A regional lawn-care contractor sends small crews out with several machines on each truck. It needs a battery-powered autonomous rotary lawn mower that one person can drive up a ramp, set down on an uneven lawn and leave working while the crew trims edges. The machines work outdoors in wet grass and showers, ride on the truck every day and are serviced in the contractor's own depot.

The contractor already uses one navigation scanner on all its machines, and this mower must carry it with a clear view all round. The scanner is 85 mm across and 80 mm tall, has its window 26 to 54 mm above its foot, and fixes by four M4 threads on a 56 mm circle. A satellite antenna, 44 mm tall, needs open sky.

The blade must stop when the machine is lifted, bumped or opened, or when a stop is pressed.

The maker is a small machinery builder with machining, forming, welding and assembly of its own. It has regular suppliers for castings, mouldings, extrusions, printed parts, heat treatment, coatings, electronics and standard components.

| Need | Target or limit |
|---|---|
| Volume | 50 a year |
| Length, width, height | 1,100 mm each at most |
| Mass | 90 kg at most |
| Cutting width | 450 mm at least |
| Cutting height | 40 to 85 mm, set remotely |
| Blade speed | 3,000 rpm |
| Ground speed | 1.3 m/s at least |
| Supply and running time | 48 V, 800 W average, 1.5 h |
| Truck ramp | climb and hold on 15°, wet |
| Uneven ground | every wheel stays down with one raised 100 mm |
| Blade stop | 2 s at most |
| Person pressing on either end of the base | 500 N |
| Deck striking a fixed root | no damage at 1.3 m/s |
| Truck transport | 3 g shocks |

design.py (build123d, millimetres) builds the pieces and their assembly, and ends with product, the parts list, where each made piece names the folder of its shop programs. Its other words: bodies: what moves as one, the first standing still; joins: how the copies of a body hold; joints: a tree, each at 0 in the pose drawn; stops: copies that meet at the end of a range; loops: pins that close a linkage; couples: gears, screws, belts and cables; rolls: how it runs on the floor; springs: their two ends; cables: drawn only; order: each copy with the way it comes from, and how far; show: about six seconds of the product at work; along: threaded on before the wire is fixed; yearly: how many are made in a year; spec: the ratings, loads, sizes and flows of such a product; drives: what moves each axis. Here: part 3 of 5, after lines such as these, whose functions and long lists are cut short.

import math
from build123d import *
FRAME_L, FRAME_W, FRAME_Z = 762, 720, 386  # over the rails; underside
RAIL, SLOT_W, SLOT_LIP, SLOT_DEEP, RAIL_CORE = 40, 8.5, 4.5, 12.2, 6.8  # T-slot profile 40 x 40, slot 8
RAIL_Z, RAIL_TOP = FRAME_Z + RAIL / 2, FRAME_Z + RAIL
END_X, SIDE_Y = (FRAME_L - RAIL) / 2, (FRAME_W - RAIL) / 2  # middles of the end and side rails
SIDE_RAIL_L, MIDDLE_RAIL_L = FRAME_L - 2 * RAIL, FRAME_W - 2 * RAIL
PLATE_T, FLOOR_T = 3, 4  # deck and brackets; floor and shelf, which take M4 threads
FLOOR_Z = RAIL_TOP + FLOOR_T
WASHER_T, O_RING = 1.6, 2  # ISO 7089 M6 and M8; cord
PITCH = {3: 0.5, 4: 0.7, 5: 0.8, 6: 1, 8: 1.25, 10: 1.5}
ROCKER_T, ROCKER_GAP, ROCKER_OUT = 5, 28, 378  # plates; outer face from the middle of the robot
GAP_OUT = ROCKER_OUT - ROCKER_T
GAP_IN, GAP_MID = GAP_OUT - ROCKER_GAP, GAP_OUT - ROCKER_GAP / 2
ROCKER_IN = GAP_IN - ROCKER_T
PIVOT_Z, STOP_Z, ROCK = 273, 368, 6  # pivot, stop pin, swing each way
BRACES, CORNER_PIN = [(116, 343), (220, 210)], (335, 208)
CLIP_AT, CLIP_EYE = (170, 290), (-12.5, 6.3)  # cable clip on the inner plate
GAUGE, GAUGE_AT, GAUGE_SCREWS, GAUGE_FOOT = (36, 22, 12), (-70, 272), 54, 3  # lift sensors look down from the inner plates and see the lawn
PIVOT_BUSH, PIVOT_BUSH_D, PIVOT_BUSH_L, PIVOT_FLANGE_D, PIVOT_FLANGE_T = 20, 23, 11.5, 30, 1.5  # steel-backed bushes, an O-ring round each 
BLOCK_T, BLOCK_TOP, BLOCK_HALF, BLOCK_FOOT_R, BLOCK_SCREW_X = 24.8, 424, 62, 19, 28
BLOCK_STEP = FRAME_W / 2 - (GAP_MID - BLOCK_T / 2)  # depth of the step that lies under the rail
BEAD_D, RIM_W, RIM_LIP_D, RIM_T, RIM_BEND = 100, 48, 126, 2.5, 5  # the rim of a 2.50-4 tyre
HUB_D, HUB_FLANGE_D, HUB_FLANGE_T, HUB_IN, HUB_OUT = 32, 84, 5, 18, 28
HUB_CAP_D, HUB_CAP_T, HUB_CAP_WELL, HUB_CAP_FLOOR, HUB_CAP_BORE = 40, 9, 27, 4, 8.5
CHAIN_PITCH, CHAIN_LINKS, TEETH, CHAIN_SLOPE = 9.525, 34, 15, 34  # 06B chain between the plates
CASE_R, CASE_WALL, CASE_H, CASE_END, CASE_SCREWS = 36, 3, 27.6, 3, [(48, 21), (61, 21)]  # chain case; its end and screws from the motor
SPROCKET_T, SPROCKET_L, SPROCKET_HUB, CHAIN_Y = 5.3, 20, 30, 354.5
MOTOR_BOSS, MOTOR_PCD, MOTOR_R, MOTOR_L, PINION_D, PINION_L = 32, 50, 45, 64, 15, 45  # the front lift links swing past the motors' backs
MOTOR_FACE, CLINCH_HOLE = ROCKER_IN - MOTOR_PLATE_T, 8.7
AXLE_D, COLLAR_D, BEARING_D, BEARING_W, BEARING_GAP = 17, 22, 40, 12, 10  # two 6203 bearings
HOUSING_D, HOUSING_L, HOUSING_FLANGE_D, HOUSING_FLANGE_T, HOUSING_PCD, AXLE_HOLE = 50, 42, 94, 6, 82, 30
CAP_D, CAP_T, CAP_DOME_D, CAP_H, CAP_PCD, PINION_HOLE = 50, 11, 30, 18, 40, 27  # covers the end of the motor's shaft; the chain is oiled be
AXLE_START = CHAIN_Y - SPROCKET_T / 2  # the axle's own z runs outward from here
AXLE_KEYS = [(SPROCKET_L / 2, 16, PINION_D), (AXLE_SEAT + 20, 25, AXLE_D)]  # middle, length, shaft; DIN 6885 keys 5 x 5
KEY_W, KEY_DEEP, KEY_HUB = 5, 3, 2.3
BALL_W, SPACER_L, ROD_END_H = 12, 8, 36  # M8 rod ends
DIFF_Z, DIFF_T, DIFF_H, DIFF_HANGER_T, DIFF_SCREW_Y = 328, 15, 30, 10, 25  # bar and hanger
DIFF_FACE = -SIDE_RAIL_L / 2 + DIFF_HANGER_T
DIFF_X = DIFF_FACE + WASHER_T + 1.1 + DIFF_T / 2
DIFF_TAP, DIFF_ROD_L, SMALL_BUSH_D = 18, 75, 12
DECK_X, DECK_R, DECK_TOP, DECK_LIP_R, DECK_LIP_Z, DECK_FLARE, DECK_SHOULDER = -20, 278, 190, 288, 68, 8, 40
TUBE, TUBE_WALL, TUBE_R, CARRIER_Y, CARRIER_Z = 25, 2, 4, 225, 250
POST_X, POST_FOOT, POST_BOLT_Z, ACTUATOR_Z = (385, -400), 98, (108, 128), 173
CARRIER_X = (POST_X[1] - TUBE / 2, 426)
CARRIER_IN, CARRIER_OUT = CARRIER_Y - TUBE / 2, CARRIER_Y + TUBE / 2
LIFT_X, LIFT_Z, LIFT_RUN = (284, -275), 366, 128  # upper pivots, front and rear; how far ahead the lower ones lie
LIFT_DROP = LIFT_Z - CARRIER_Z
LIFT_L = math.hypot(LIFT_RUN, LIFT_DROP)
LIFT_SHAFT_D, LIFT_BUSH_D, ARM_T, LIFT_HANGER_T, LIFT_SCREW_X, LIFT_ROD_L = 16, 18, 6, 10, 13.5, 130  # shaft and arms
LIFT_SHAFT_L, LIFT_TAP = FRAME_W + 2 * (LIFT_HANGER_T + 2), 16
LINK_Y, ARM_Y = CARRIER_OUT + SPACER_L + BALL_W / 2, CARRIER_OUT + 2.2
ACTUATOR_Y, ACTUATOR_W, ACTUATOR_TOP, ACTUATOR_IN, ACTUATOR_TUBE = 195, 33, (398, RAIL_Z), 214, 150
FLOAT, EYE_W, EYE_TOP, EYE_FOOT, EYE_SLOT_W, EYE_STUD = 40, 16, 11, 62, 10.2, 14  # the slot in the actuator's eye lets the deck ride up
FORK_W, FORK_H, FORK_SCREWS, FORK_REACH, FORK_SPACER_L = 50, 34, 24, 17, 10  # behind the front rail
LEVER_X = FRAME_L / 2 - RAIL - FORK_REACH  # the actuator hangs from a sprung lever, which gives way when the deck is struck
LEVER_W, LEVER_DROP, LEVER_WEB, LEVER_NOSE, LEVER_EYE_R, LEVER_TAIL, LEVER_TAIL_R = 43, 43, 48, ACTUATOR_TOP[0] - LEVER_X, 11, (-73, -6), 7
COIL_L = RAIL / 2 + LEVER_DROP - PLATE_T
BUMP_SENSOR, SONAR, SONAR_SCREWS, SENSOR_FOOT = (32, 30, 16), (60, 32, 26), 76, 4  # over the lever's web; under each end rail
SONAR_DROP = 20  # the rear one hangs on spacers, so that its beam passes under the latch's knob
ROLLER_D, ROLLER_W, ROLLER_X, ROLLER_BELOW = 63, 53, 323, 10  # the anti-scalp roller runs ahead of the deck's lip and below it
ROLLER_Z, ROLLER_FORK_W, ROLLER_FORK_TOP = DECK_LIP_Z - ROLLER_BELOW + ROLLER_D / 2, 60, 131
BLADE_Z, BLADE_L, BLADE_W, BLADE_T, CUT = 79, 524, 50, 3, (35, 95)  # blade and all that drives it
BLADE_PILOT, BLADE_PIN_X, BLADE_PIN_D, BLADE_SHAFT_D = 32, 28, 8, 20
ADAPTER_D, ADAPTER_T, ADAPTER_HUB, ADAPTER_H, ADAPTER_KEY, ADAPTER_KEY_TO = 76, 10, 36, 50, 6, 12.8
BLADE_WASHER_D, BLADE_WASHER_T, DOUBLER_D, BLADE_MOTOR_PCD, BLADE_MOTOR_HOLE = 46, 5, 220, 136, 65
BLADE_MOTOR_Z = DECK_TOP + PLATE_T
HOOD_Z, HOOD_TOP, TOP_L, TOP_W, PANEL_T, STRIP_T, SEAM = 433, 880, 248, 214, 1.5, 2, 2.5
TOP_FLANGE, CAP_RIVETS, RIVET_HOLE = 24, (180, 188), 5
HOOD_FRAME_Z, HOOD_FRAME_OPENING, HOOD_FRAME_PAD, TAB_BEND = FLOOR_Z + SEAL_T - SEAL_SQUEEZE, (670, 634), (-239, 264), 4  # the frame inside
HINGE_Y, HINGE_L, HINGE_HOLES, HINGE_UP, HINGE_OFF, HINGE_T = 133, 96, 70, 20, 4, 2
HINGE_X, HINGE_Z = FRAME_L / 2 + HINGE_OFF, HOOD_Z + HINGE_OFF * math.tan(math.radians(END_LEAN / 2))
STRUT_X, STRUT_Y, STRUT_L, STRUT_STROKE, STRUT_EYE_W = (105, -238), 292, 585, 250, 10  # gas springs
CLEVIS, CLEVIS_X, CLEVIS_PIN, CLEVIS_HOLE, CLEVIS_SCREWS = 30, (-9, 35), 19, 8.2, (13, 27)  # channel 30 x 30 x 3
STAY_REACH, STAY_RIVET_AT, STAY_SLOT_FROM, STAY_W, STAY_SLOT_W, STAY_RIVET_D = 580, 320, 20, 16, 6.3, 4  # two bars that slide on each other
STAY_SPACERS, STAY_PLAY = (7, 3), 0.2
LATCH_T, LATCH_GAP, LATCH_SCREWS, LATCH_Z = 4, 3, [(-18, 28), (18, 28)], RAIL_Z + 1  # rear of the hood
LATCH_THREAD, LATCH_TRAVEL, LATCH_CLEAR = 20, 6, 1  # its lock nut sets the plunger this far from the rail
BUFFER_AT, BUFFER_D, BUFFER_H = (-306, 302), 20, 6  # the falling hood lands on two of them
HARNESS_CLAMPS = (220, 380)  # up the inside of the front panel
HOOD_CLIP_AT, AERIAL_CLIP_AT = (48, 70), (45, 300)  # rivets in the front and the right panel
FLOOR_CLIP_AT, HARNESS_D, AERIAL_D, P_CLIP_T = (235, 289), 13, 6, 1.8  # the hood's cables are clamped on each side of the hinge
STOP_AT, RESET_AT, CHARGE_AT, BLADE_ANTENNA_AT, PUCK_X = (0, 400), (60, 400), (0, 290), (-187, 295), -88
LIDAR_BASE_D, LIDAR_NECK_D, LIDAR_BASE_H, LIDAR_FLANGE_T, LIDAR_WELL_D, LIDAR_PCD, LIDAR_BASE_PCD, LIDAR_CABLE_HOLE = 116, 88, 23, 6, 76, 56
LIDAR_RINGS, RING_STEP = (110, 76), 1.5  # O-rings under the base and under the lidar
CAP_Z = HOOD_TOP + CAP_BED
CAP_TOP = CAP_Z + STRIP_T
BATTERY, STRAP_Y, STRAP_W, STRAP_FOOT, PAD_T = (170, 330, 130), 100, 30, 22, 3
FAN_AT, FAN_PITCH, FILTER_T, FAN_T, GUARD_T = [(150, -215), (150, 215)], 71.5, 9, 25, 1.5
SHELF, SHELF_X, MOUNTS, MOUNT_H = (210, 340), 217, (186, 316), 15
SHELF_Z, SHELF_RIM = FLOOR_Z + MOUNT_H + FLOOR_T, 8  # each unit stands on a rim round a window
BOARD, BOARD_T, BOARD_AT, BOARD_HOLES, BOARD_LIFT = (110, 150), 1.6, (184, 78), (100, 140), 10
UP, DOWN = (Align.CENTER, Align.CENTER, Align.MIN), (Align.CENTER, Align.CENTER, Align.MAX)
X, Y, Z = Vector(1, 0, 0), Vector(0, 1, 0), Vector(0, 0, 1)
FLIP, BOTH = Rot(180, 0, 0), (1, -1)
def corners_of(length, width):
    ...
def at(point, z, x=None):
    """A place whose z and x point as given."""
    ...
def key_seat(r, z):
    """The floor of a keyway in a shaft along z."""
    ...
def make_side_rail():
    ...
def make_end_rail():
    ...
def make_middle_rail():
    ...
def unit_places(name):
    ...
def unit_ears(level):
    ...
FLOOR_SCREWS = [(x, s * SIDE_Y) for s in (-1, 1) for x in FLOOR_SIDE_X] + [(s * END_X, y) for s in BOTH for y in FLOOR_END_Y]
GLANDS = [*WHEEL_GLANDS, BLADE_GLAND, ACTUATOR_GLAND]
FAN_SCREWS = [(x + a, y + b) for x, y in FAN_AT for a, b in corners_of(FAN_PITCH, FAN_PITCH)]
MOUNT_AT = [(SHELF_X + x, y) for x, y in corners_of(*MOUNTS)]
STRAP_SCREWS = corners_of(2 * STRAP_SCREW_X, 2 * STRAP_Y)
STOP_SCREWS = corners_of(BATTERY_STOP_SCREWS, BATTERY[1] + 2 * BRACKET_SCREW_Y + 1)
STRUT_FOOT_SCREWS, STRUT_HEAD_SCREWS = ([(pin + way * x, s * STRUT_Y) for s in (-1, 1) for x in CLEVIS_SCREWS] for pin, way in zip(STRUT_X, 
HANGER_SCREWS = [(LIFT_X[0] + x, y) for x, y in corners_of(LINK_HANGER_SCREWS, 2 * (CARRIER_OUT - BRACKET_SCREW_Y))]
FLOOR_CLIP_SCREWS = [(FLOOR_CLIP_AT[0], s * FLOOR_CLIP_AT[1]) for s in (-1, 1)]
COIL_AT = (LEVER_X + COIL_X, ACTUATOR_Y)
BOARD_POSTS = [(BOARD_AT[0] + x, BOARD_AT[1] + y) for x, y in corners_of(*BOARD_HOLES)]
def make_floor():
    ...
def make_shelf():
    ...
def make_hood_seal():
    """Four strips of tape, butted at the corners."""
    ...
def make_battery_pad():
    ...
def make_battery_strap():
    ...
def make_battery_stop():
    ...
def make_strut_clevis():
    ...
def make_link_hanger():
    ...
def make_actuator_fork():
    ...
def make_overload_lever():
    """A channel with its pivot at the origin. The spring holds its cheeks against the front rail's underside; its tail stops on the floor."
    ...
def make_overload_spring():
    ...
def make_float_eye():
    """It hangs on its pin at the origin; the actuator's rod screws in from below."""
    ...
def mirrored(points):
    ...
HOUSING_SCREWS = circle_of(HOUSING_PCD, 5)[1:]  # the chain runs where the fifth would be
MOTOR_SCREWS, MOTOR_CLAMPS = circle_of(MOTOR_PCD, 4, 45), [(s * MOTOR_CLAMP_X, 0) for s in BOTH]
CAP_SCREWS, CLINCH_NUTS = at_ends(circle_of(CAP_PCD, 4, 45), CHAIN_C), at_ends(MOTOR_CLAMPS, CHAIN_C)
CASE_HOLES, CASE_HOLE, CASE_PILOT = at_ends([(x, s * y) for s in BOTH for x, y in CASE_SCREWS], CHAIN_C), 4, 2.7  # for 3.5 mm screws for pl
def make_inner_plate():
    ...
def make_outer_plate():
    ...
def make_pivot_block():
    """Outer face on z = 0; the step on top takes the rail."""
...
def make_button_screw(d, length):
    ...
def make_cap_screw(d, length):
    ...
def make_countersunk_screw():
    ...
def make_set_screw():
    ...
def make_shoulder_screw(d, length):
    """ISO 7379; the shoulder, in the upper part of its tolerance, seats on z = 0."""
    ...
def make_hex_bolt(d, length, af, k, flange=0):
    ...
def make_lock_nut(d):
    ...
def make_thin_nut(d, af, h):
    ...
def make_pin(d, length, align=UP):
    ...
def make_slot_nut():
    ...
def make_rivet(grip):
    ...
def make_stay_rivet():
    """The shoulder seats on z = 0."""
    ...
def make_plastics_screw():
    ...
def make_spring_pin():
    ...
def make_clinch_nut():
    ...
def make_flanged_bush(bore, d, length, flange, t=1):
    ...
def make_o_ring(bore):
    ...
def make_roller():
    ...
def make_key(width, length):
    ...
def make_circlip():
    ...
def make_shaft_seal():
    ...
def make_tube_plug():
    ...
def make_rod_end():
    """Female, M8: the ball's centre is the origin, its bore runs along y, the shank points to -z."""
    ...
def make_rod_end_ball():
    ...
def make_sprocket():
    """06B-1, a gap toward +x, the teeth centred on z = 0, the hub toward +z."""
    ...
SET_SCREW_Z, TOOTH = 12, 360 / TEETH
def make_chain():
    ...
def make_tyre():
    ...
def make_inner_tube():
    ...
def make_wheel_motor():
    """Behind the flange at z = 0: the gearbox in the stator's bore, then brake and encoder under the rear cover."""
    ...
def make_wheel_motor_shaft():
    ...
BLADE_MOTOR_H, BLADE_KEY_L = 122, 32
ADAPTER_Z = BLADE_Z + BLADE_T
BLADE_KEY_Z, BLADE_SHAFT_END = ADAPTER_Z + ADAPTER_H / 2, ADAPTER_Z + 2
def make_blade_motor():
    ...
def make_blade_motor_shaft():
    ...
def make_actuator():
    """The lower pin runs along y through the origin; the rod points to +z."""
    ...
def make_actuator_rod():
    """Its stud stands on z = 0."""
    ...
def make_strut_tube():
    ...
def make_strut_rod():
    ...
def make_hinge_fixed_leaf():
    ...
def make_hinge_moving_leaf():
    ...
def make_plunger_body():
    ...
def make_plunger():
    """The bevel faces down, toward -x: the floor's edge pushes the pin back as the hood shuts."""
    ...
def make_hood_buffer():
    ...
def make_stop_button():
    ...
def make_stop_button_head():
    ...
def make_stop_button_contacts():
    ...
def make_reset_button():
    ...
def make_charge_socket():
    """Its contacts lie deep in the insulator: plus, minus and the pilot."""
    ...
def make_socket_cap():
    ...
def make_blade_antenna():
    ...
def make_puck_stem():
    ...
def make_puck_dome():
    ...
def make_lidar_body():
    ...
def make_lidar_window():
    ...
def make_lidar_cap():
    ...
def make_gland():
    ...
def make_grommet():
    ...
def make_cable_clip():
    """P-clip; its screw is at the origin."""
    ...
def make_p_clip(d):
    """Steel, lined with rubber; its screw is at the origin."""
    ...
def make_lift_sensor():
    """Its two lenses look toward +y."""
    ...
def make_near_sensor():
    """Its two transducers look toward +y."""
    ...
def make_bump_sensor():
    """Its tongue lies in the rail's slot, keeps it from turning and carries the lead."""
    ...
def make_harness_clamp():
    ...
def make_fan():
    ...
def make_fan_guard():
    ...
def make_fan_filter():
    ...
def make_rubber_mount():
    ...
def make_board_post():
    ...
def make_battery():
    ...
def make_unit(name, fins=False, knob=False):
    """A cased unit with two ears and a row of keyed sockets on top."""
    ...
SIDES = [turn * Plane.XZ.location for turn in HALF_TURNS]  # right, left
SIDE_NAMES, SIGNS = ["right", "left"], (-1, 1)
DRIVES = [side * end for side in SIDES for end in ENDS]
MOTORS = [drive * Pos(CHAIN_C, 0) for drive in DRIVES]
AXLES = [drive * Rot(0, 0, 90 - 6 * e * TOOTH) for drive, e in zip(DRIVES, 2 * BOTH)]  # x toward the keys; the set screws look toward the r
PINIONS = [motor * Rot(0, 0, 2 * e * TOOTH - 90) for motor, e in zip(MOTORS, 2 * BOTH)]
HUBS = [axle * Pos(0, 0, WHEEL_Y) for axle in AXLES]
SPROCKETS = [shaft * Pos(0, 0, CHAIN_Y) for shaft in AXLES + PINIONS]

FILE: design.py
CASES = [drive * Pos(0, 0, GAP_IN + CASE_H / 2) * turn for drive, e in zip(DRIVES, 2 * BOTH) for turn in (FLIP, Pos())[::e]]  # upper, lower
GAUGES = [side * Pos(*GAUGE_AT, ROCKER_IN) * FLIP for side in SIDES]
STANDOFFS = [side * Pos(x, y) for side, front in zip(SIDES, BOTH) for x, y in [(0, STOP_Z), *mirrored(BRACES), (front * CORNER_PIN[0], CORNER_PIN[1])]]
CLIPS = [side * Pos(e * CLIP_AT[0], CLIP_AT[1], ROCKER_IN) * Rot(0, 0, 90 - e * CHAIN_SLOPE) * FLIP for side in SIDES for e in BOTH]
PIVOTS = [side * Pos(0, PIVOT_Z) for side in SIDES]
BLOCK_FACE = GAP_MID + BLOCK_T / 2


def out(y):
    return Pos(0, 0, y)


def normal(place):
    return Plane(place).z_dir


def link(a, b):
    """From pin a to pin b, both along y: z runs from a to b."""
    return at(a, Vector(b) - Vector(a), Y.cross(Vector(b) - Vector(a)))


DIFF_PINS = [(Vector(-CORNER_PIN[0], s * GAP_MID, CORNER_PIN[1]), Vector(DIFF_X, s * GAP_MID, DIFF_Z)) for s in SIGNS]
LIFT_PINS = [(Vector(LIFT_X[0] + LIFT_RUN, s * LINK_Y, CARRIER_Z), Vector(LIFT_X[0], s * LINK_Y, LIFT_Z)) for s in SIGNS]
ROD_ENDS = [link(q, p) * FLIP for a, b in DIFF_PINS + LIFT_PINS for q, p in ((a, b), (b, a))]
BALLS = [at(p, Y * math.copysign(1, p.Y)) for pins in DIFF_PINS + LIFT_PINS for p in pins]  # z outward
DIFF_PIVOT = at((DIFF_FACE, 0, DIFF_Z), X, Y)
LIFT_ENDS = [at((LIFT_X[1], 0, LIFT_Z), Y * s, -X * s) for s in SIGNS]
ARM_PINS = [at((LIFT_X[1] + LIFT_RUN, 0, CARRIER_Z), Y * s) for s in SIGNS]
POST_BOLTS = [at((x, 0, z), Y * s) for s in SIGNS for x in POST_X for z in POST_BOLT_Z]
ACTUATOR_PINS = Vector(POST_X[0], ACTUATOR_Y, ACTUATOR_Z), Vector(ACTUATOR_TOP[0], ACTUATOR_Y, ACTUATOR_TOP[1])
ACTUATOR_EYE, LEVER_PIVOT = link(*ACTUATOR_PINS) * out((ACTUATOR_PINS[1] - ACTUATOR_PINS[0]).length), Vector(LEVER_X, ACTUATOR_Y, RAIL_Z)
ACTUATOR_FOOT, LEVER_PIN, FLOAT_PIN = at((POST_X[0], CARRIER_OUT - 60.2, ACTUATOR_Z), Y), at(LEVER_PIVOT, -Y) * out(-FORK_W / 2), at(ACTUATOR_PINS[1], -Y) * out(-LEVER_W / 2 - 1)
COIL_SEATS = [(Pos(*COIL_AT, FLOOR_Z), FLOOR_T), (Pos(*COIL_AT, RAIL_Z - LEVER_DROP) * FLIP, PLATE_T)]  # a screw and nut in floor and lever centre the spring's ends
ROLLER = at((DECK_X + ROLLER_X, 0, ROLLER_Z), Y)
ROLLER_PIN = ROLLER * out(-ROLLER_FORK_W / 2 - 0.1)
DECK = Pos(DECK_X, 0, 0)
CLEVISES = [at((x, s * STRUT_Y, z), Z, X * way) for s in SIGNS for x, z, way in zip(STRUT_X, (FLOOR_Z, HOOD_FRAME_Z + PLATE_T), BOTH)]  # lower, upper
CLEVIS_PINS = [at((place.position + Z * CLEVIS_PIN), Y * s * way) * out(-CLEVIS / 2 - 0.1) for place, (s, way) in zip(CLEVISES, [(s, way) for s in SIGNS for way in BOTH])]  # heads where they can be drawn
SPRING_Y = STRUT_Y + CLEVIS / 2 - PLATE_T - STAY_PLAY - STRUT_EYE_W / 2  # on each pin, from outside in: gas spring, wide spacer, two layers
SPACER_Y = SPRING_Y - STRUT_EYE_W / 2 - STAY_PLAY
LAYER_Y = [SPACER_Y - STAY_SPACERS[0] - STAY_PLAY - k * (PLATE_T + STAY_PLAY) for k in range(2)]
STRUT_PINS = [tuple(Vector(x, s * SPRING_Y, place.position.Z + CLEVIS_PIN) for x, place in zip(STRUT_X, CLEVISES)) for s in SIGNS]


def on_pin(pin, y, toward=None):
    """A place on a clevis pin, y from the middle of the robot, with z inward."""
    side = math.copysign(1, pin.Y)
    return at((pin.X, side * y, pin.Z), -Y * side, toward and toward - pin)


STAYS = [on_pin(pin, y, other) for pins in STRUT_PINS for pin, other, y in zip(pins, pins[::-1], LAYER_Y)]
HINGES = [Vector(HINGE_X, s * HINGE_Y, HINGE_Z) for s in SIGNS]
LATCH = at((LATCH_X - LATCH_T, 0, LATCH_Z), -X, Z)
PLUNGER_SEAT = LATCH * out(LATCH_THREAD + LATCH_CLEAR - LATCH_GAP - LATCH_T)
LIDAR = Pos(0, 0, CAP_TOP + LIDAR_BASE_H)
BOARD_Z = SHELF_Z + BOARD_LIFT
HOOD_CLIPS = [END_PANELS[0] * Pos(s * HOOD_CLIP_AT[0], HOOD_CLIP_AT[1], -PANEL_T) * FLIP * Rot(0, 0, 90) for s in SIGNS]
FLOOR_CLIPS = [Pos(x, y, FLOOR_Z) * Rot(0, 0, 90 * s) for (x, y), s in zip(FLOOR_CLIP_SCREWS, SIGNS)]
AERIAL_CLIP = SIDE_PANELS[0] * Pos(*AERIAL_CLIP_AT, -PANEL_T) * FLIP * Rot(0, 0, 90)
SONARS = [at((s * END_X, 0, FRAME_Z), -Z, Y * s) for s in BOTH]

# Screws into T-nuts, on the rail's face: z out of the rail, x along its slot.
FLOOR_SEATS = [at((x, y, RAIL_TOP), Z, X if abs(y) == SIDE_Y else Y) for x, y in FLOOR_SCREWS]
BLOCK_SEATS = [at((e * BLOCK_SCREW_X, s * FRAME_W / 2, RAIL_Z), Y * s, X * e) for s in SIGNS for e in BOTH]
LIFT_SEATS = [at((LIFT_X[1] + e * LIFT_SCREW_X, s * FRAME_W / 2, RAIL_Z), Y * s, X * e) for s in SIGNS for e in BOTH]
DIFF_SEATS = [at((-SIDE_RAIL_L / 2, e * DIFF_SCREW_Y, RAIL_Z), X, Y) for e in BOTH]
ACTUATOR_SEATS = [at((SIDE_RAIL_L / 2, ACTUATOR_Y + s * FORK_SCREWS / 2, RAIL_Z), -X, Y) for s in SIGNS]
HINGE_SEATS = [at((FRAME_L / 2, y, RAIL_Z), X, Y) for y, _ in HINGE_RIVETS]
FRONT_SONAR_SEATS, REAR_SONAR_SEATS = ([sonar * Pos(e * SONAR_SCREWS / 2, 0) for e in BOTH] for sonar in SONARS)
BUMP_SEAT = at((END_X, ACTUATOR_Y, FRAME_Z), -Z, Y)
SENSOR_SEATS = [*FRONT_SONAR_SEATS, *REAR_SONAR_SEATS, BUMP_SEAT]
SLOT_SEATS = FLOOR_SEATS + BLOCK_SEATS + LIFT_SEATS + DIFF_SEATS + ACTUATOR_SEATS + HINGE_SEATS + SENSOR_SEATS

if __name__ == "__main__":
    side_rail, end_rail, slot_nut, chain_case, case_screw = make_side_rail(), make_end_rail(), make_slot_nut(), make_chain_case(), make_plastics_screw()
    rivet, frame_rivet, hinge_rivet, clip_rivet = (make_rivet(PANEL_T + t) for t in (STRIP_T, PLATE_T, PLATE_T + HINGE_T, P_CLIP_T))
    inner_plate, outer_plate, pivot_block, standoff, pivot_pin = make_inner_plate(), make_outer_plate(), make_pivot_block(), make_standoff(), make_pivot_pin()
    motor, motor_shaft, sprocket, chain, axle = make_wheel_motor(), make_wheel_motor_shaft(), make_sprocket(), make_chain(), make_axle()
    housing, bearing_spacer, pinion_cap, shaft_seal, circlip = make_bearing_housing(), make_bearing_spacer(), make_pinion_cap(), make_shaft_seal(), make_circlip()
    hub, hub_cap, rim_half, tyre, inner_tube = make_wheel_hub(), make_hub_cap(), make_rim_half(), make_tyre(), make_inner_tube()
    axle_rings = sleeve(24.4, AXLE_D, BEARING_W, 0), sleeve(BEARING_D, 24.9, BEARING_W, 0.3)
    axle_block, motor_plate, clinch_nut, lift_sensor, near_sensor = make_axle_block(), make_motor_plate(), make_clinch_nut(), make_lift_sensor(), make_near_sensor()

    pivot_bush, pivot_seal = make_flanged_bush(PIVOT_BUSH, PIVOT_BUSH_D, PIVOT_BUSH_L, PIVOT_FLANGE_D, PIVOT_FLANGE_T), make_o_ring(PIVOT_FLANGE_D)
    seam_sealant, hood_buffer, harness_clip, link_sleeve, actuator_spacer = make_seam_sealant(), make_hood_buffer(), make_p_clip(HARNESS_D), make_link_sleeve(), sleeve(16, 10.3, FORK_SPACER_L, 0)
    sprocket_key, hub_key = (make_key(KEY_W, length) for _, length, _ in AXLE_KEYS)
    rod_end, ball, link_spacer, lift_bush = make_rod_end(), make_rod_end_ball(), make_link_spacer(), make_flanged_bush(LIFT_SHAFT_D, LIFT_BUSH_D, 12, 24)
    diff_rod, lift_rod, arm_bush = make_pin(8, DIFF_ROD_L, DOWN), make_pin(8, LIFT_ROD_L, DOWN), make_flanged_bush(10, SMALL_BUSH_D, 7, 18)
    lift_hanger, lift_arm, link_hanger, carrier_rail, post, plug = make_lift_hanger(), make_lift_arm(), make_link_hanger(), make_carrier_rail(), make_carrier_post(), make_tube_plug()
    corner_strip, harness_clamp, clevis, strut_tube, strut_rod = make_corner_strip(), make_harness_clamp(), make_strut_clevis(), make_strut_tube(), make_strut_rod()
    fixed_leaf, moving_leaf, gland, cable_clip, fan, fan_filter, fan_guard = make_hinge_fixed_leaf(), make_hinge_moving_leaf(), make_gland(), make_cable_clip(), make_fan(), make_fan_filter(), make_fan_guard()
    strap, pad, battery_stop, mount, board_post, wheel_controller = make_battery_strap(), make_battery_pad(), make_battery_stop(), make_rubber_mount(), make_board_post(), make_unit("Wheel controller", fins=True)
    button = {size: make_button_screw(*size) for size in [(3, 6), (4, 8), (4, 12), (4, 16), (5, 8), (5, 16), (5, 20), (6, 12), (6, 14), (6, 16), (6, 20), (6, 22), (6, 25), (6, 35), (6, 40), (8, 16), (8, 35), (8, 50), (8, 55), (8, 70)]}
    nut = {d: make_lock_nut(d) for d in NUT}
    sunk_screw, set_screw, rim_bolt, fan_screw, spring_pin = make_countersunk_screw(), make_set_screw(), make_cap_screw(6, 20), make_cap_screw(4, 40), make_spring_pin()
    plate_bolt, pivot_bolt, arm_pin, strut_pin = make_hex_bolt(8, 16, 13, 8.1, 18), make_hex_bolt(10, 16, 15, 9.2, 22.3), make_shoulder_screw(10, 35), make_shoulder_screw(8, 30)
    jam_nut, gland_nut, antenna_nut = make_thin_nut(8, 13, 4), make_thin_nut(25, 32, 6), make_thin_nut(12, 16, 3)
    washer, small_washer, shaft_washer, crush_sleeve, actuator_pin = sleeve(16, 8.4, WASHER_T, 0), sleeve(12, 6.4, WASHER_T, 0), sleeve(24, 8.4, 2, 0), make_crush_sleeve(), make_shoulder_screw(10, 60)
    stay_bar, stay_rivet, (wide_spacer, thin_spacer) = make_stay_bar(), make_stay_rivet(), [sleeve(14, CLEVIS_HOLE, length, 0) for length in STAY_SPACERS]
    sealing_washer, sensor_spacer = sleeve(10, 5.3, 1, 0), sleeve(14, 6.4, SONAR_DROP, 0)
    assembly = Compound(children=[
        # frame
        Pos(0, 0, RAIL_Z) * Rot(0, 0, 90) * make_middle_rail(),  # Middle rail
        *[Pos(0, s * SIDE_Y, RAIL_Z) * side_rail for s in SIGNS],  # Side rail
        *[Pos(s * END_X, 0, RAIL_Z) * Rot(0, 0, 90 * s) * end_rail for s in BOTH],  # End rail
        *[seat * out(-SLOT_LIP) * slot_nut for seat in SLOT_SEATS],  # T-slot nut
        *[at((s * FRAME_L / 2, y, RAIL_Z), X * s) * out(-SLOT_DEEP) * button[8, 50] for s in BOTH for y in (-SIDE_Y, SIDE_Y)],  # Frame screw, thread lock
        Pos(0, 0, RAIL_TOP) * make_floor(),  # Floor
        *[seat * out(FLOOR_T) * button[6, 14] for seat in FLOOR_SEATS],  # Floor screw, thread lock
        out(FLOOR_Z) * make_hood_seal(),  # Hood seal
        *[Pos(x, y, RAIL_TOP) * FLIP * gland for x, y in GLANDS],  # Cable gland
        *[Pos(x, y, FLOOR_Z) * gland_nut for x, y in GLANDS],  # Gland nut
        *[place * out(drop) * near_sensor for place, drop in zip(SONARS, (0, SONAR_DROP))],  # Near sensor
        BUMP_SEAT * make_bump_sensor(),  # Bump sensor
        *[seat * out(SENSOR_FOOT) * button[6, 14] for seat in (*FRONT_SONAR_SEATS, BUMP_SEAT)],  # Sensor screw, thread lock
        *[seat * sensor_spacer for seat in REAR_SONAR_SEATS],  # Sensor spacer
        *[seat * out(SONAR_DROP + SENSOR_FOOT) * button[6, 35] for seat in REAR_SONAR_SEATS],  # Rear sensor screw, thread lock
        # rockers
        *[pivot * out(BLOCK_FACE) * Rot(0, 180, 0) * pivot_block for pivot in PIVOTS],  # Pivot block
        *[seat * out(BLOCK_T - BLOCK_STEP) * button[6, 22] for seat in BLOCK_SEATS],  # Block screw, thread lock
        *[side * Pos(0, RAIL_Z, BLOCK_FACE) * button[8, 70] for side in SIDES],  # Middle screw, thread lock
        *[pivot * face * pivot_bush for pivot in PIVOTS for face in (out(BLOCK_FACE), out(BLOCK_FACE - BLOCK_T) * FLIP)],  # Pivot bush
        *[pivot * out(y) * pivot_seal for pivot in PIVOTS for y in ((GAP_OUT + BLOCK_FACE) / 2, (GAP_IN + BLOCK_FACE - BLOCK_T) / 2)],  # Pivot seal
        *[pivot * out(GAP_IN) * pivot_pin for pivot in PIVOTS],  # Pivot pin
        *[side * out(ROCKER_IN) * inner_plate for side in SIDES],  # Inner plate
        *[side * out(GAP_OUT) * outer_plate for side in SIDES],  # Outer plate
        *[place * out(GAP_IN) * standoff for place in STANDOFFS],  # Standoff
        *[place * out(ROCKER_IN) * FLIP * plate_bolt for place in STANDOFFS],  # Inner plate bolt
        *[place * out(ROCKER_OUT) * plate_bolt for place in STANDOFFS],  # Outer plate bolt
        *[pivot * face * pivot_bolt for pivot in PIVOTS for face in (out(ROCKER_IN) * FLIP, out(ROCKER_OUT))],  # Pivot bolt
        *[place * cable_clip for place in CLIPS],  # Cable clip
        *[side * Pos(x, y, ROCKER_IN - 1.6) * FLIP * button[5, 8] for side in SIDES for x, y in mirrored([CLIP_AT])],  # Clip screw, thread lock
        *[place * lift_sensor for place in GAUGES],  # Lift sensor
        *[place * Pos(s * GAUGE_SCREWS / 2, 0, GAUGE_FOOT) * button[5, 8] for place in GAUGES for s in BOTH],  # Lift sensor screw, thread lock
        # wheel drives
        *[place * out(MOTOR_FACE) * motor for place in MOTORS],  # Wheel motor
        *[place * out(MOTOR_FACE) * motor_shaft for place in PINIONS],  # Wheel motor shaft
        *[place * out(MOTOR_FACE) * motor_plate for place in MOTORS],  # Motor plate
        *[place * Pos(x, y, ROCKER_IN - 0.1) * sunk_screw for place in MOTORS for x, y in MOTOR_SCREWS],  # Motor screw, thread lock
        *[place * Pos(x, y, GAP_IN) * clinch_nut for place in MOTORS for x, y in MOTOR_CLAMPS],  # Clinch nut
        *[place * Pos(x, y, MOTOR_FACE) * FLIP * small_washer for place in MOTORS for x, y in MOTOR_CLAMPS],  # Motor plate washer
        *[place * Pos(x, y, MOTOR_FACE - WASHER_T) * FLIP * button[6, 16] for place in MOTORS for x, y in MOTOR_CLAMPS],  # Motor plate screw, thread lock
        *[place * sprocket for place in SPROCKETS],  # Sprocket
        *[shaft * key_seat(PINION_D / 2 - KEY_DEEP, AXLE_START + AXLE_KEYS[0][0]) * sprocket_key for shaft in AXLES + PINIONS],  # Sprocket key
        *[place * at((0, PINION_D / 2 + 8, SET_SCREW_Z), Y) * set_screw for place in SPROCKETS],  # Set screw, thread lock
        *[drive * out(CHAIN_Y) * chain for drive in DRIVES],  # Chain
        *[place * chain_case for place in CASES],  # Chain case
        *[side * Pos(x, y, ROCKER_IN) * FLIP * case_screw for side in SIDES for x, y in CASE_HOLES],  # Chain case screw
        *[place * out(ROCKER_OUT) * pinion_cap for place in MOTORS],  # Pinion cap
        *[side * Pos(x, y, ROCKER_OUT + CAP_T) * button[4, 16] for side in SIDES for x, y in CAP_SCREWS],  # Pinion cap screw, thread lock
        *[drive * out(ROCKER_OUT) * housing for drive in DRIVES],  # Bearing housing
        *[drive * Pos(x, y, ROCKER_OUT + HOUSING_FLANGE_T) * button[6, 25] for drive in DRIVES for x, y in HOUSING_SCREWS],  # Housing screw, thread lock
        *[drive * out(GAP_IN) * axle_block for drive in DRIVES],  # Axle block
        *[drive * Pos(x, y, ROCKER_IN) * FLIP * button[6, 16] for drive in DRIVES for x, y in HOUSING_SCREWS],  # Axle block screw, thread lock
        *[drive * out(ROCKER_OUT + y) * axle_rings[0] for drive in DRIVES for y in (0, BEARING_W + BEARING_GAP)],  # Axle bearing inner ring
        *[drive * out(ROCKER_OUT + y) * axle_rings[1] for drive in DRIVES for y in (0, BEARING_W + BEARING_GAP)],  # Axle bearing outer ring
        *[drive * out(ROCKER_OUT + BEARING_W) * bearing_spacer for drive in DRIVES],  # Bearing spacer
        *[drive * out(ROCKER_OUT + HOUSING_L) * FLIP * shaft_seal for drive in DRIVES],  # Shaft seal
        *[place * out(AXLE_START) * axle for place in AXLES],  # Axle
        *[place * out(ROCKER_OUT - 1) * circlip for place in AXLES],  # Circlip
        *[place * key_seat(AXLE_D / 2 - KEY_DEEP, AXLE_START + AXLE_KEYS[1][0]) * hub_key for place in AXLES],  # Hub key
        # wheels
        *[place * hub for place in HUBS],  # Wheel hub
        *[place * turn * rim_half for place in HUBS for turn in (Pos(), FLIP)],  # Rim half
        *[place * tyre for place in HUBS],  # Tyre
        *[place * inner_tube for place in HUBS],  # Inner tube
        *[place * Pos(x, y, RIM_T + HUB_FLANGE_T) * rim_bolt for place in HUBS for x, y in RIM_BOLTS],  # Rim bolt
        *[place * Pos(x, y, -RIM_T) * Rot(0, 0, 30 + math.degrees(math.atan2(y, x))) * FLIP * nut[6] for place in HUBS for x, y in RIM_BOLTS],  # Rim nut
        *[place * out(HUB_OUT) * hub_cap for place in HUBS],  # Hub cap
        *[place * out(HUB_OUT + HUB_CAP_FLOOR) * plate_bolt for place in HUBS],  # Hub bolt, thread lock
        # differential
        DIFF_PIVOT * out(-DIFF_HANGER_T) * make_differential_hanger(),  # Differential hanger
        *[seat * out(DIFF_HANGER_T) * button[6, 20] for seat in DIFF_SEATS],  # Differential hanger screw, thread lock
        DIFF_PIVOT * out(DIFF_X - DIFF_FACE) * make_differential_bar(),  # Differential bar
        DIFF_PIVOT * out(DIFF_X - DIFF_FACE - DIFF_T / 2) * FLIP * make_flanged_bush(10, SMALL_BUSH_D, 15, 18),  # Differential bush
        DIFF_PIVOT * out(WASHER_T) * make_shoulder_screw(10, 16),  # Differential pin
        DIFF_PIVOT * washer,  # Differential washer
        *[place * rod_end for place in ROD_ENDS],  # Rod end
        *[place * ball for place in ROD_ENDS],  # Rod end ball
        *[place * out(-ROD_END_H - 4) * jam_nut for place in ROD_ENDS],  # Jam nut
        *[link(a, b) * out(((b - a).length + DIFF_ROD_L) / 2) * diff_rod for a, b in DIFF_PINS],  # Differential link rod
        *[link(a, b) * out(((b - a).length + LIFT_ROD_L) / 2) * lift_rod for a, b in LIFT_PINS],  # Lift link rod
        *[place * out(-BALL_W / 2 - SPACER_L) * link_spacer for place in BALLS + [low * FLIP for low in BALLS[0:4:2]]],  # Link spacer
        *[place * out(ROCKER_OUT - GAP_MID) * button[8, 50] for place in BALLS[0:4:2]],  # Rocker link screw
        *[place * out(BALL_W / 2) * button[8, 35] for place in BALLS[1::2]],  # Upper link screw, thread lock
        *[place * out(CARRIER_IN - LINK_Y) * FLIP * button[8, 55] for place in BALLS[4::2]],  # Carrier link screw
        *[BALLS[k] * out(-BALL_W / 2 - SPACER_L - t) * FLIP * nut[8] for k, t in ((0, ROCKER_T), (2, ROCKER_T), (5, PLATE_T), (7, PLATE_T))],  # Link nut
        *[place * out(BALL_W / 2) * nut[8] for place in BALLS[4::2]],  # Carrier link nut
        # deck lift
        *[end * out(FRAME_W / 2) * lift_hanger for end in LIFT_ENDS],  # Lift hanger
        *[seat * out(LIFT_HANGER_T) * button[6, 20] for seat in LIFT_SEATS],  # Lift hanger screw, thread lock
        *[end * out(FRAME_W / 2 + LIFT_HANGER_T) * lift_bush for end in LIFT_ENDS],  # Lift bush
        LIFT_ENDS[0] * make_lift_shaft(),  # Lift shaft
        *[end * out(LIFT_SHAFT_L / 2) * shaft_washer for end in LIFT_ENDS],  # Lift shaft washer
        *[end * out(LIFT_SHAFT_L / 2 + 2) * button[8, 16] for end in LIFT_ENDS],  # Lift shaft screw, thread lock
        *[at((LIFT_X[1], s * ARM_Y, LIFT_Z), Y * s, (LIFT_RUN, 0, -LIFT_DROP)) * lift_arm for s in SIGNS],  # Lift arm
        *[pin * out(ARM_Y) * FLIP * arm_bush for pin in ARM_PINS],  # Arm bush
        *[pin * out(CARRIER_IN - 0.2) * arm_pin for pin in ARM_PINS],  # Arm pin
        *[pin * out(CARRIER_IN - 0.2) * FLIP * washer for pin in ARM_PINS],  # Arm pin washer
        *[pin * out(CARRIER_IN - 1.8) * FLIP * nut[8] for pin in ARM_PINS],  # Arm pin nut
        *[at((LIFT_X[0], s * CARRIER_OUT, RAIL_TOP), -Z, X * s) * link_hanger for s in SIGNS],  # Link hanger
        *[Pos(x, y, FLOOR_Z) * button[5, 16] for x, y in HANGER_SCREWS],  # Link hanger screw
        *[Pos(x, y, RAIL_TOP - PLATE_T) * FLIP * nut[5] for x, y in HANGER_SCREWS],  # Link hanger nut
        at((SIDE_RAIL_L / 2, ACTUATOR_Y, RAIL_Z), -X, Z) * make_actuator_fork(),  # Actuator fork
        *[seat * out(PLATE_T) * button[6, 14] for seat in ACTUATOR_SEATS],  # Actuator fork screw, thread lock
        Pos(LEVER_PIVOT) * make_overload_lever(),  # Overload lever
        Pos(*COIL_AT, RAIL_TOP - COIL_L) * make_overload_spring(),  # Overload spring
        *[seat * button[8, 16] for seat, _ in COIL_SEATS],  # Spring seat screw
        *[seat * out(-t) * FLIP * nut[8] for seat, t in COIL_SEATS],  # Spring seat nut
        link(*ACTUATOR_PINS) * make_actuator(),  # Height actuator
        ACTUATOR_EYE * out(-EYE_FOOT) * make_actuator_rod(),  # Height actuator rod
        ACTUATOR_EYE * make_float_eye(),  # Float eye
        *[at(ACTUATOR_PINS[1], Y * s) * out(EYE_W / 2 + 0.25) * actuator_spacer for s in SIGNS],  # Actuator spacer
        ACTUATOR_FOOT * actuator_pin,  # Actuator pin
        LEVER_PIN * make_shoulder_screw(10, FORK_W),  # Lever pin
        FLOAT_PIN * make_shoulder_screw(10, LEVER_W + 2),  # Float pin
        *[place * FLIP * washer for place in (ACTUATOR_FOOT, LEVER_PIN, FLOAT_PIN)],  # Actuator washer
        *[place * out(-WASHER_T) * FLIP * nut[8] for place in (ACTUATOR_FOOT, LEVER_PIN, FLOAT_PIN)],  # Actuator nut
        # deck
        *[Pos(0, s * CARRIER_Y, CARRIER_Z) * carrier_rail for s in SIGNS],  # Carrier rail
        *[Pos(x, s * CARRIER_Y, POST_FOOT) * Rot(0, -90, 0) * post for s in SIGNS for x in POST_X],  # Carrier post
        *[at((x, s * CARRIER_Y, CARRIER_Z), X * x, Y) * plug for s in SIGNS for x in CARRIER_X],  # Tube plug
        *[place * out(CARRIER_IN) * crush_sleeve for place in POST_BOLTS],  # Crush sleeve
        *[place * out(CARRIER_IN - LINK_Y) * link_sleeve for place in BALLS[4::2]],  # Link sleeve
        DECK * out(DECK_TOP) * FLIP * make_deck_bowl(),  # Deck bowl
        DECK * make_deck_nose(),  # Deck nose
        DECK * make_deck_tail(),  # Deck tail
        DECK * make_roller_bracket(),  # Roller bracket
        ROLLER * make_roller(),  # Roller
        ROLLER_PIN * actuator_pin,  # Roller pin
        ROLLER_PIN * FLIP * washer,  # Roller washer
        ROLLER_PIN * out(-WASHER_T) * FLIP * nut[8],  # Roller nut
        *[bolt * out(CARRIER_OUT) * button[6, 40] for bolt in POST_BOLTS],  # Post screw
        *[bolt * out(CARRIER_IN - PLATE_T) * FLIP * nut[6] for bolt in POST_BOLTS],  # Post nut
        DECK * out(DECK_TOP) * make_deck_doubler(),  # Deck doubler
        DECK * out(BLADE_MOTOR_Z) * make_blade_motor(),  # Blade motor
        DECK * out(BLADE_MOTOR_Z) * make_blade_motor_shaft(),  # Blade motor shaft
        *[DECK * Pos(x, y, DECK_TOP - PLATE_T) * FLIP * plate_bolt for x, y in BLADE_MOTOR_SCREWS],  # Blade motor bolt
        DECK * key_seat(BLADE_SHAFT_D / 2 - 3.5, BLADE_KEY_Z) * make_key(ADAPTER_KEY, BLADE_KEY_L),  # Blade key
        DECK * out(ADAPTER_Z) * make_blade_adapter(),  # Blade adapter
        *[DECK * Pos(s * BLADE_PIN_X, 0, BLADE_Z + 0.4) * spring_pin for s in BOTH],  # Blade pin
        DECK * out(BLADE_Z) * make_blade(),  # Blade
        DECK * out(BLADE_Z - BLADE_WASHER_T) * make_blade_washer(),  # Blade washer
        DECK * out(BLADE_Z - BLADE_WASHER_T) * FLIP * make_hex_bolt(10, 30, 16, 6.4),  # Blade bolt, thread lock
        # electrics
        out(FLOOR_Z) * make_battery(),  # Battery
        *[Pos(0, s * STRAP_Y, FLOOR_Z) * strap for s in BOTH],  # Battery strap
        *[Pos(0, s * STRAP_Y, FLOOR_Z + BATTERY[2] - 1) * pad for s in BOTH],  # Battery pad
        *[turn * Pos(0, BATTERY[1] / 2 + 0.5, FLOOR_Z) * battery_stop for turn in HALF_TURNS],  # Battery stop
        *[Pos(x, y, FLOOR_Z + STRIP_T) * button[4, 8] for x, y in STRAP_SCREWS],  # Strap screw, thread lock
        *[Pos(x, y, FLOOR_Z + PLATE_T) * button[4, 8] for x, y in STOP_SCREWS],  # Battery stop screw, thread lock
        *[place * wheel_controller for place in unit_places("Wheel controller")],  # Wheel controller
        unit_places("Blade controller")[0] * make_unit("Blade controller", fins=True),  # Blade controller
        unit_places("Brake resistor")[0] * make_unit("Brake resistor", fins=True),  # Brake resistor
        unit_places("Converter 24 V")[0] * make_unit("Converter 24 V", fins=True),  # Converter 24 V
        unit_places("Converter 12 V")[0] * make_unit("Converter 12 V", fins=True),  # Converter 12 V
        unit_places("Main fuse")[0] * make_unit("Main fuse"),  # Main fuse
        unit_places("Main switch")[0] * make_unit("Main switch", knob=True),  # Main switch
        unit_places("Current sensor")[0] * make_unit("Current sensor"),  # Current sensor
        unit_places("Contactor")[0] * make_unit("Contactor"),  # Contactor
        unit_places("Isolating contactor")[0] * make_unit("Isolating contactor"),  # Isolating contactor
        unit_places("Safety relay")[0] * make_unit("Safety relay"),  # Safety relay
        unit_places("Fuse block 12 V")[0] * make_unit("Fuse block 12 V"),  # Fuse block 12 V
        unit_places("Hood switch")[0] * make_unit("Hood switch"),  # Hood switch
        unit_places("Distribution block")[0] * make_unit("Distribution block"),  # Distribution block
        *[ear * out(2.5) * button[4, 8] for ear in unit_ears(FLOOR_Z)],  # Power unit screw, thread lock
        *[Pos(x, y, FLOOR_Z) * fan_filter for x, y in FAN_AT],  # Fan filter
        *[Pos(x, y, FLOOR_Z + FILTER_T) * fan for x, y in FAN_AT],  # Fan
        *[Pos(x, y, FLOOR_Z + FILTER_T + FAN_T) * fan_guard for x, y in FAN_AT],  # Fan guard
        *[Pos(x, y, FLOOR_Z + FILTER_T + FAN_T + GUARD_T) * fan_screw for x, y in FAN_SCREWS],  # Fan screw
        *[Pos(x, y, FLOOR_Z) * mount for x, y in MOUNT_AT],  # Rubber mount
        Pos(SHELF_X, 0, SHELF_Z - FLOOR_T) * make_shelf(),  # Shelf
        *[Pos(x, y, SHELF_Z) * button[4, 8] for x, y in MOUNT_AT],  # Shelf screw, thread lock
        unit_places("Navigation computer")[0] * make_unit("Navigation computer", fins=True),  # Navigation computer
        unit_places("Cellular router")[0] * make_unit("Cellular router"),  # Cellular router
        unit_places("Satellite receiver")[0] * make_unit("Satellite receiver"),  # Satellite receiver
        unit_places("Radio stop receiver")[0] * make_unit("Radio stop receiver"),  # Radio stop receiver
        *[ear * out(2.5) * button[4, 8] for ear in unit_ears(SHELF_Z)],  # Shelf unit screw, thread lock
        *[Pos(x, y, SHELF_Z) * board_post for x, y in BOARD_POSTS],  # Board post
        Pos(*BOARD_AT, BOARD_Z) * make_safety_board(),  # Safety board
        *[Pos(x, y, BOARD_Z + BOARD_T) * button[3, 6] for x, y in BOARD_POSTS],  # Board screw
        # hood
        SIDE_PANELS[0] * make_right_panel(),  # Right panel
        SIDE_PANELS[1] * make_left_panel(),  # Left panel
        END_PANELS[0] * make_front_panel(),  # Front panel
        END_PANELS[1] * make_rear_panel(),  # Rear panel
        *[place * corner_strip for place in CORNERS],  # Corner strip
        Pos() * make_hood_frame(),  # Hood frame
        *[place * seam_sealant for place in CORNERS],  # Seam sealant
        out(HOOD_TOP) * make_cap_sealant(),  # Cap sealant
        out(CAP_Z) * make_hood_cap(),  # Hood cap
        *[Pos(BUFFER_AT[0], s * BUFFER_AT[1], HOOD_FRAME_Z) * hood_buffer for s in SIGNS],  # Hood buffer
        unit_places("Hood magnet")[0] * make_unit("Hood magnet"),  # Hood magnet
        *[Pos(x, y, HOOD_FRAME_Z) * FLIP * button[4, 12] for x, y in MAGNET_SCREWS],  # Magnet screw
        *[Pos(x, y, HOOD_FRAME_Z + PLATE_T + 2.5) * nut[4] for x, y in MAGNET_SCREWS],  # Magnet nut

        *[place * rivet for place in CORNER_RIVETS],  # Corner rivet
        *[place * frame_rivet for place in FRAME_RIVETS],  # Hood frame rivet
        *[Pos(x, y, CAP_TOP) * frame_rivet for x, y in corners_of(*CAP_RIVETS)],  # Cap rivet
        *[at(pin, X, Y) * fixed_leaf for pin in HINGES],  # Hinge fixed leaf
        *[at(pin, Plane(END_PANELS[0]).z_dir, Y) * moving_leaf for pin in HINGES],  # Hinge moving leaf
        *[seat * out(HINGE_T) * button[6, 12] for seat in HINGE_SEATS],  # Lower hinge screw, thread lock
        *[END_PANELS[0] * Pos(x, y, HINGE_T) * hinge_rivet for x, y in HINGE_RIVETS],  # Hinge rivet
        *[END_PANELS[0] * Pos(0, y, -PANEL_T) * FLIP * harness_clamp for y in HARNESS_CLAMPS],  # Harness clamp
        *[place * harness_clip for place in HOOD_CLIPS + FLOOR_CLIPS],  # Harness clip
        AERIAL_CLIP * make_p_clip(AERIAL_D),  # Aerial clip
        *[place * out(-PANEL_T) * FLIP * clip_rivet for place in (*HOOD_CLIPS, AERIAL_CLIP)],  # Clip rivet
        *[place * out(P_CLIP_T) * button[5, 16] for place in FLOOR_CLIPS],  # Harness clip screw
        *[place * out(-FLOOR_T) * FLIP * nut[5] for place in FLOOR_CLIPS],  # Harness clip nut
        *[place * clevis for place in CLEVISES],  # Strut clevis
        *[Pos(x, y, FLOOR_Z + PLATE_T) * button[5, 16] for x, y in STRUT_FOOT_SCREWS],  # Lower clevis screw
        *[Pos(x, y, RAIL_TOP) * FLIP * nut[5] for x, y in STRUT_FOOT_SCREWS],  # Lower clevis nut
        *[Pos(x, y, HOOD_FRAME_Z) * FLIP * button[5, 16] for x, y in STRUT_HEAD_SCREWS],  # Upper clevis screw
        *[Pos(x, y, HOOD_FRAME_Z + 2 * PLATE_T) * nut[5] for x, y in STRUT_HEAD_SCREWS],  # Upper clevis nut
        *[link(high, low) * strut_tube for low, high in STRUT_PINS],  # Gas spring tube
        *[link(low, high) * strut_rod for low, high in STRUT_PINS],  # Gas spring rod
        *[place * stay_bar for place in STAYS],  # Stay bar
        *[place * Pos(STAY_RIVET_AT, 0) * (out(PLATE_T), FLIP)[k % 2] * stay_rivet for k, place in enumerate(STAYS)],  # Stay rivet
        *[on_pin(pin, SPACER_Y) * wide_spacer for pins in STRUT_PINS for pin in pins],  # Wide stay spacer
        *[on_pin(pin, y) * thin_spacer for pins in STRUT_PINS for pin, y in zip(pins, LAYER_Y[::-1])],  # Thin stay spacer
        *[place * strut_pin for place in CLEVIS_PINS],  # Clevis pin
        *[place * FLIP * small_washer for place in CLEVIS_PINS],  # Clevis pin washer
        *[place * out(-1.6) * FLIP * nut[6] for place in CLEVIS_PINS],  # Clevis pin nut
        END_PANELS[1] * make_latch_plate(),  # Latch plate
        *[END_PANELS[1] * Pos(x, y, LATCH_T) * button[6, 16] for x, y in LATCH_SCREWS],  # Latch screw
        *[END_PANELS[1] * Pos(x, y, -PANEL_T - PLATE_T) * FLIP * nut[6] for x, y in LATCH_SCREWS],  # Latch nut
        LATCH * make_thin_nut(12, 18, 6),  # Latch lock nut
        PLUNGER_SEAT * make_plunger_body(),  # Latch plunger body
        PLUNGER_SEAT * make_plunger(),  # Latch plunger
        END_PANELS[1] * Pos(STOP_AT) * make_stop_button(),  # Emergency stop button
        END_PANELS[1] * Pos(STOP_AT) * make_stop_button_head(),  # Emergency stop head
        END_PANELS[1] * Pos(*STOP_AT, -PANEL_T) * FLIP * make_thin_nut(22, 26, 6),  # Emergency stop nut
        END_PANELS[1] * Pos(STOP_AT) * make_stop_button_contacts(),  # Emergency stop contacts
        END_PANELS[1] * Pos(RESET_AT) * make_reset_button(),  # Reset button
        END_PANELS[1] * Pos(*RESET_AT, -PANEL_T) * FLIP * make_thin_nut(16, 18, 3),  # Reset button nut
        END_PANELS[1] * Pos(CHARGE_AT) * make_charge_socket(),  # Charge socket
        END_PANELS[1] * Pos(*CHARGE_AT, -PANEL_T) * FLIP * make_thin_nut(16, 19, 3),  # Charge socket nut
        END_PANELS[1] * Pos(CHARGE_AT) * make_socket_cap(),  # Charge socket cap
        SIDE_PANELS[0] * Pos(BLADE_ANTENNA_AT) * make_blade_antenna(),  # Cellular antenna
        Pos(PUCK_X, 0, CAP_TOP) * make_puck_stem(),  # Satellite antenna stem
        Pos(PUCK_X, 0, CAP_TOP) * make_puck_dome(),  # Satellite antenna dome
        *[place * FLIP * antenna_nut for place in (SIDE_PANELS[0] * Pos(*BLADE_ANTENNA_AT, -PANEL_T), Pos(PUCK_X, 0, CAP_Z))],  # Antenna nut
        out(CAP_Z) * make_grommet(),  # Grommet
        out(CAP_TOP) * make_lidar_base(),  # Lidar base
        out(CAP_TOP + RING_STEP / 2) * make_o_ring(LIDAR_RINGS[0]),  # Lidar base seal
        LIDAR * out(-RING_STEP / 2) * make_o_ring(LIDAR_RINGS[1]),  # Lidar seal
        LIDAR * make_lidar_body(),  # Lidar body
        LIDAR * make_lidar_window(),  # Lidar window
        LIDAR * make_lidar_cap(),  # Lidar cap
        *[LIDAR * Pos(x, y, -LIDAR_FLANGE_T) * FLIP * button[4, 12] for x, y in LIDAR_SCREWS],  # Lidar screw, thread lock
        *[Pos(x, y, CAP_TOP + LIDAR_FLANGE_T) * sealing_washer for x, y in LIDAR_BASE_SCREWS],  # Sealing washer
        *[Pos(x, y, CAP_TOP + LIDAR_FLANGE_T + 1) * button[5, 20] for x, y in LIDAR_BASE_SCREWS],  # Lidar base screw
        *[Pos(x, y, CAP_Z) * FLIP * nut[5] for x, y in LIDAR_BASE_SCREWS],  # Lidar base nut
    ])


# ---------------------------------------------------------------- product
def made(material, finish, *names, **more):
    return {name: {"folder": name.lower().replace(" ", "_"), "material": material, "finish": finish, **more} for name in names}


def standard(size, finish, *names):
    return {name: {"bought": size, "finish": finish} for name in names}


def bought(what, material, finish, grams, *names, **more):
    return {name: {"bought": what, "material": material, "finish": finish, "grams": grams, **more} for name in names}


def thread(male, d, start, end, places=((0, 0),), pitch=None):
    return [{"male": male, "d": d, "pitch": pitch or PITCH[d], "from": [x, y, start], "to": [x, y, end]} for x, y in places]


def shoulder_screw(d, length, *names):
    m, long = {8: (6, 11), 10: (8, 13)}[d]
    grams = round(0.00616 * (d * d * (length + 1.5 * d) + m * m * long), 1)
    return bought(f"shoulder screw {d} x {length}, M{m}, ISO 7379, 12.9", "alloy steel 12.9", DARK, grams, *names, threads=thread(True, m, -2, -long))


def copies(name, *numbers):
    return [f"{name}-{k}" for k in numbers]


def lot(k, *names, of=1):
    """The k-th lot, counted from 0, of each of these pieces."""
    return [copy for name in names for copy in copies(name, *range(k * of + 1, (k + 1) * of + 1))]


def every(count, *names):
    return lot(0, *names, of=count)


def put(pieces, way=None, travel=60):
    return {"put": pieces, "from": Vector(way), "travel": travel} if way else {"put": pieces}


def aside(name, way, travel, *steps):
    """Built on the bench, then brought in as one."""
    return [{"group": name, "steps": list(steps)}, put(["@" + name], way, travel)]


def joined(how, pieces, others):
    return [[a, b, how] for a, b in zip(pieces, others * len(pieces) if len(others) == 1 else others)]


def hinge(name, on, point, axis, moves=None, **more):
    return {"name": name, "type": "hinge", "on": on, "moves": moves or name, "at": Vector(point), "axis": axis, **more}


def slide(name, on, moves, start, toward, **more):
    return {"name": name, "type": "slide", "on": on, "moves": moves, "at": start, "axis": (toward - start).normalized(), **more}


def actuator_travel(cut):
    """How far the rod runs out when the blade goes to this height."""
    rise = cut - BLADE_Z
    low, high = ACTUATOR_PINS
    return (high - low - Vector(math.sqrt(LIFT_L ** 2 - (LIFT_DROP - rise) ** 2) - LIFT_RUN, 0, rise)).length - (high - low).length


def lever_swing():
    """The lever gives way until its tail meets the floor."""
    tail = Vector(-LEVER_TAIL[0], LEVER_TAIL[1])
    return math.degrees(math.asin((RAIL / 2 - LEVER_TAIL_R) / tail.length) - math.atan2(tail.Y, tail.X))


def hood_swing():
    """The hood opens until the stays' rivets meet the ends of their slots."""
    low, high = (Vector(HINGE_X - p.X, p.Z - HINGE_Z) for p in STRUT_PINS[0])
    between = math.acos((low.length ** 2 + high.length ** 2 - STAY_REACH ** 2) / (2 * low.length * high.length))
    return math.degrees(between + math.atan2(low.Y, low.X) - math.atan2(high.Y, high.X))


PLATE, SHEET, PROFILE, STEEL, STAINLESS = "aluminium 6061-T6", "aluminium 5052-H32", "aluminium 6063-T6", "mild steel S235", "stainless steel 303"
HOOD_GREY, DECK_GREY, BLACK, BRIGHT, DARK, ZINC = "#b9bdc6 paint", "#4c4d4c paint", "#17181b paint", "aluminium", "blackened steel", "zinc steel"
BLACK_ANODISED, GREY_ANODISED = "#222327 anodised aluminium", "#85857f anodised aluminium"
WHEEL_MOTOR = "flat brushless gear motor 48 V 250 W, planetary 25:1 inside the stator, 16 N m, 32 N m peak, 130 rpm, 1.5 kN across the shaft, with Hall encoder and 24 V spring brake 0.6 N m with hand release lever, IP65"
BLADE_MOTOR = "brushless mower deck motor 48 V 1000 W, 3.2 N m, 3000 rpm, with Hall encoder and sealed bearings, IP65"
ACTUATOR = "electric linear actuator 24 V 1.5 A, 750 N, 8 mm/s, stroke 75, M8 stud on the rod, self-locking, with potentiometer, end switches and suppression capacitors, IP65"
AXLE_BEARING, RESET_BUTTON = "sealed deep groove ball bearing 6203-2RS, 17 x 40 x 12", "sealed stainless push button for a 16 mm hole, 1 NO, 24 V 2 A, IP65"
ROD_END, TYRE = "female rod end M8, right-hand, bore 8, 10 kN", "pneumatic tyre 2.50-4 with inner tube, 220 x 65, 75 kg"
GAS_SPRING, BUTT_HINGE = f"gas spring with eyes 8/18, stroke {STRUT_STROKE}, length {STRUT_L}, 50 N", "flap hinge 96 x 66 x 2, steel, unequal leaves, 2 holes a leaf"
PLUNGER, STOP_BUTTON = "spring latch M12x1.5, bevelled pin 6, travel 6, locked against turning", "emergency stop button for a 22 mm hole, 40 mm mushroom, twist release, 2 NC, IP65"
GLAND = "split nylon cable gland M25 x 1.5 for leads with their plugs on, with a slit insert for one cable of 6 to 10 mm and two of 4 mm, and blanking pins, IP66"
CHARGE_SOCKET = "sealed charge socket for a 16 mm hole, front mounted, two shrouded female contacts and a pilot contact, 125 V, 7 A, IP67"
LIDAR_UNIT, PUCK = "spinning lidar, 32 beams, 360 degrees, 12 V 14 W, Ethernet, IP68", "multi-band satellite antenna on a stem, M12 stud, IP67"
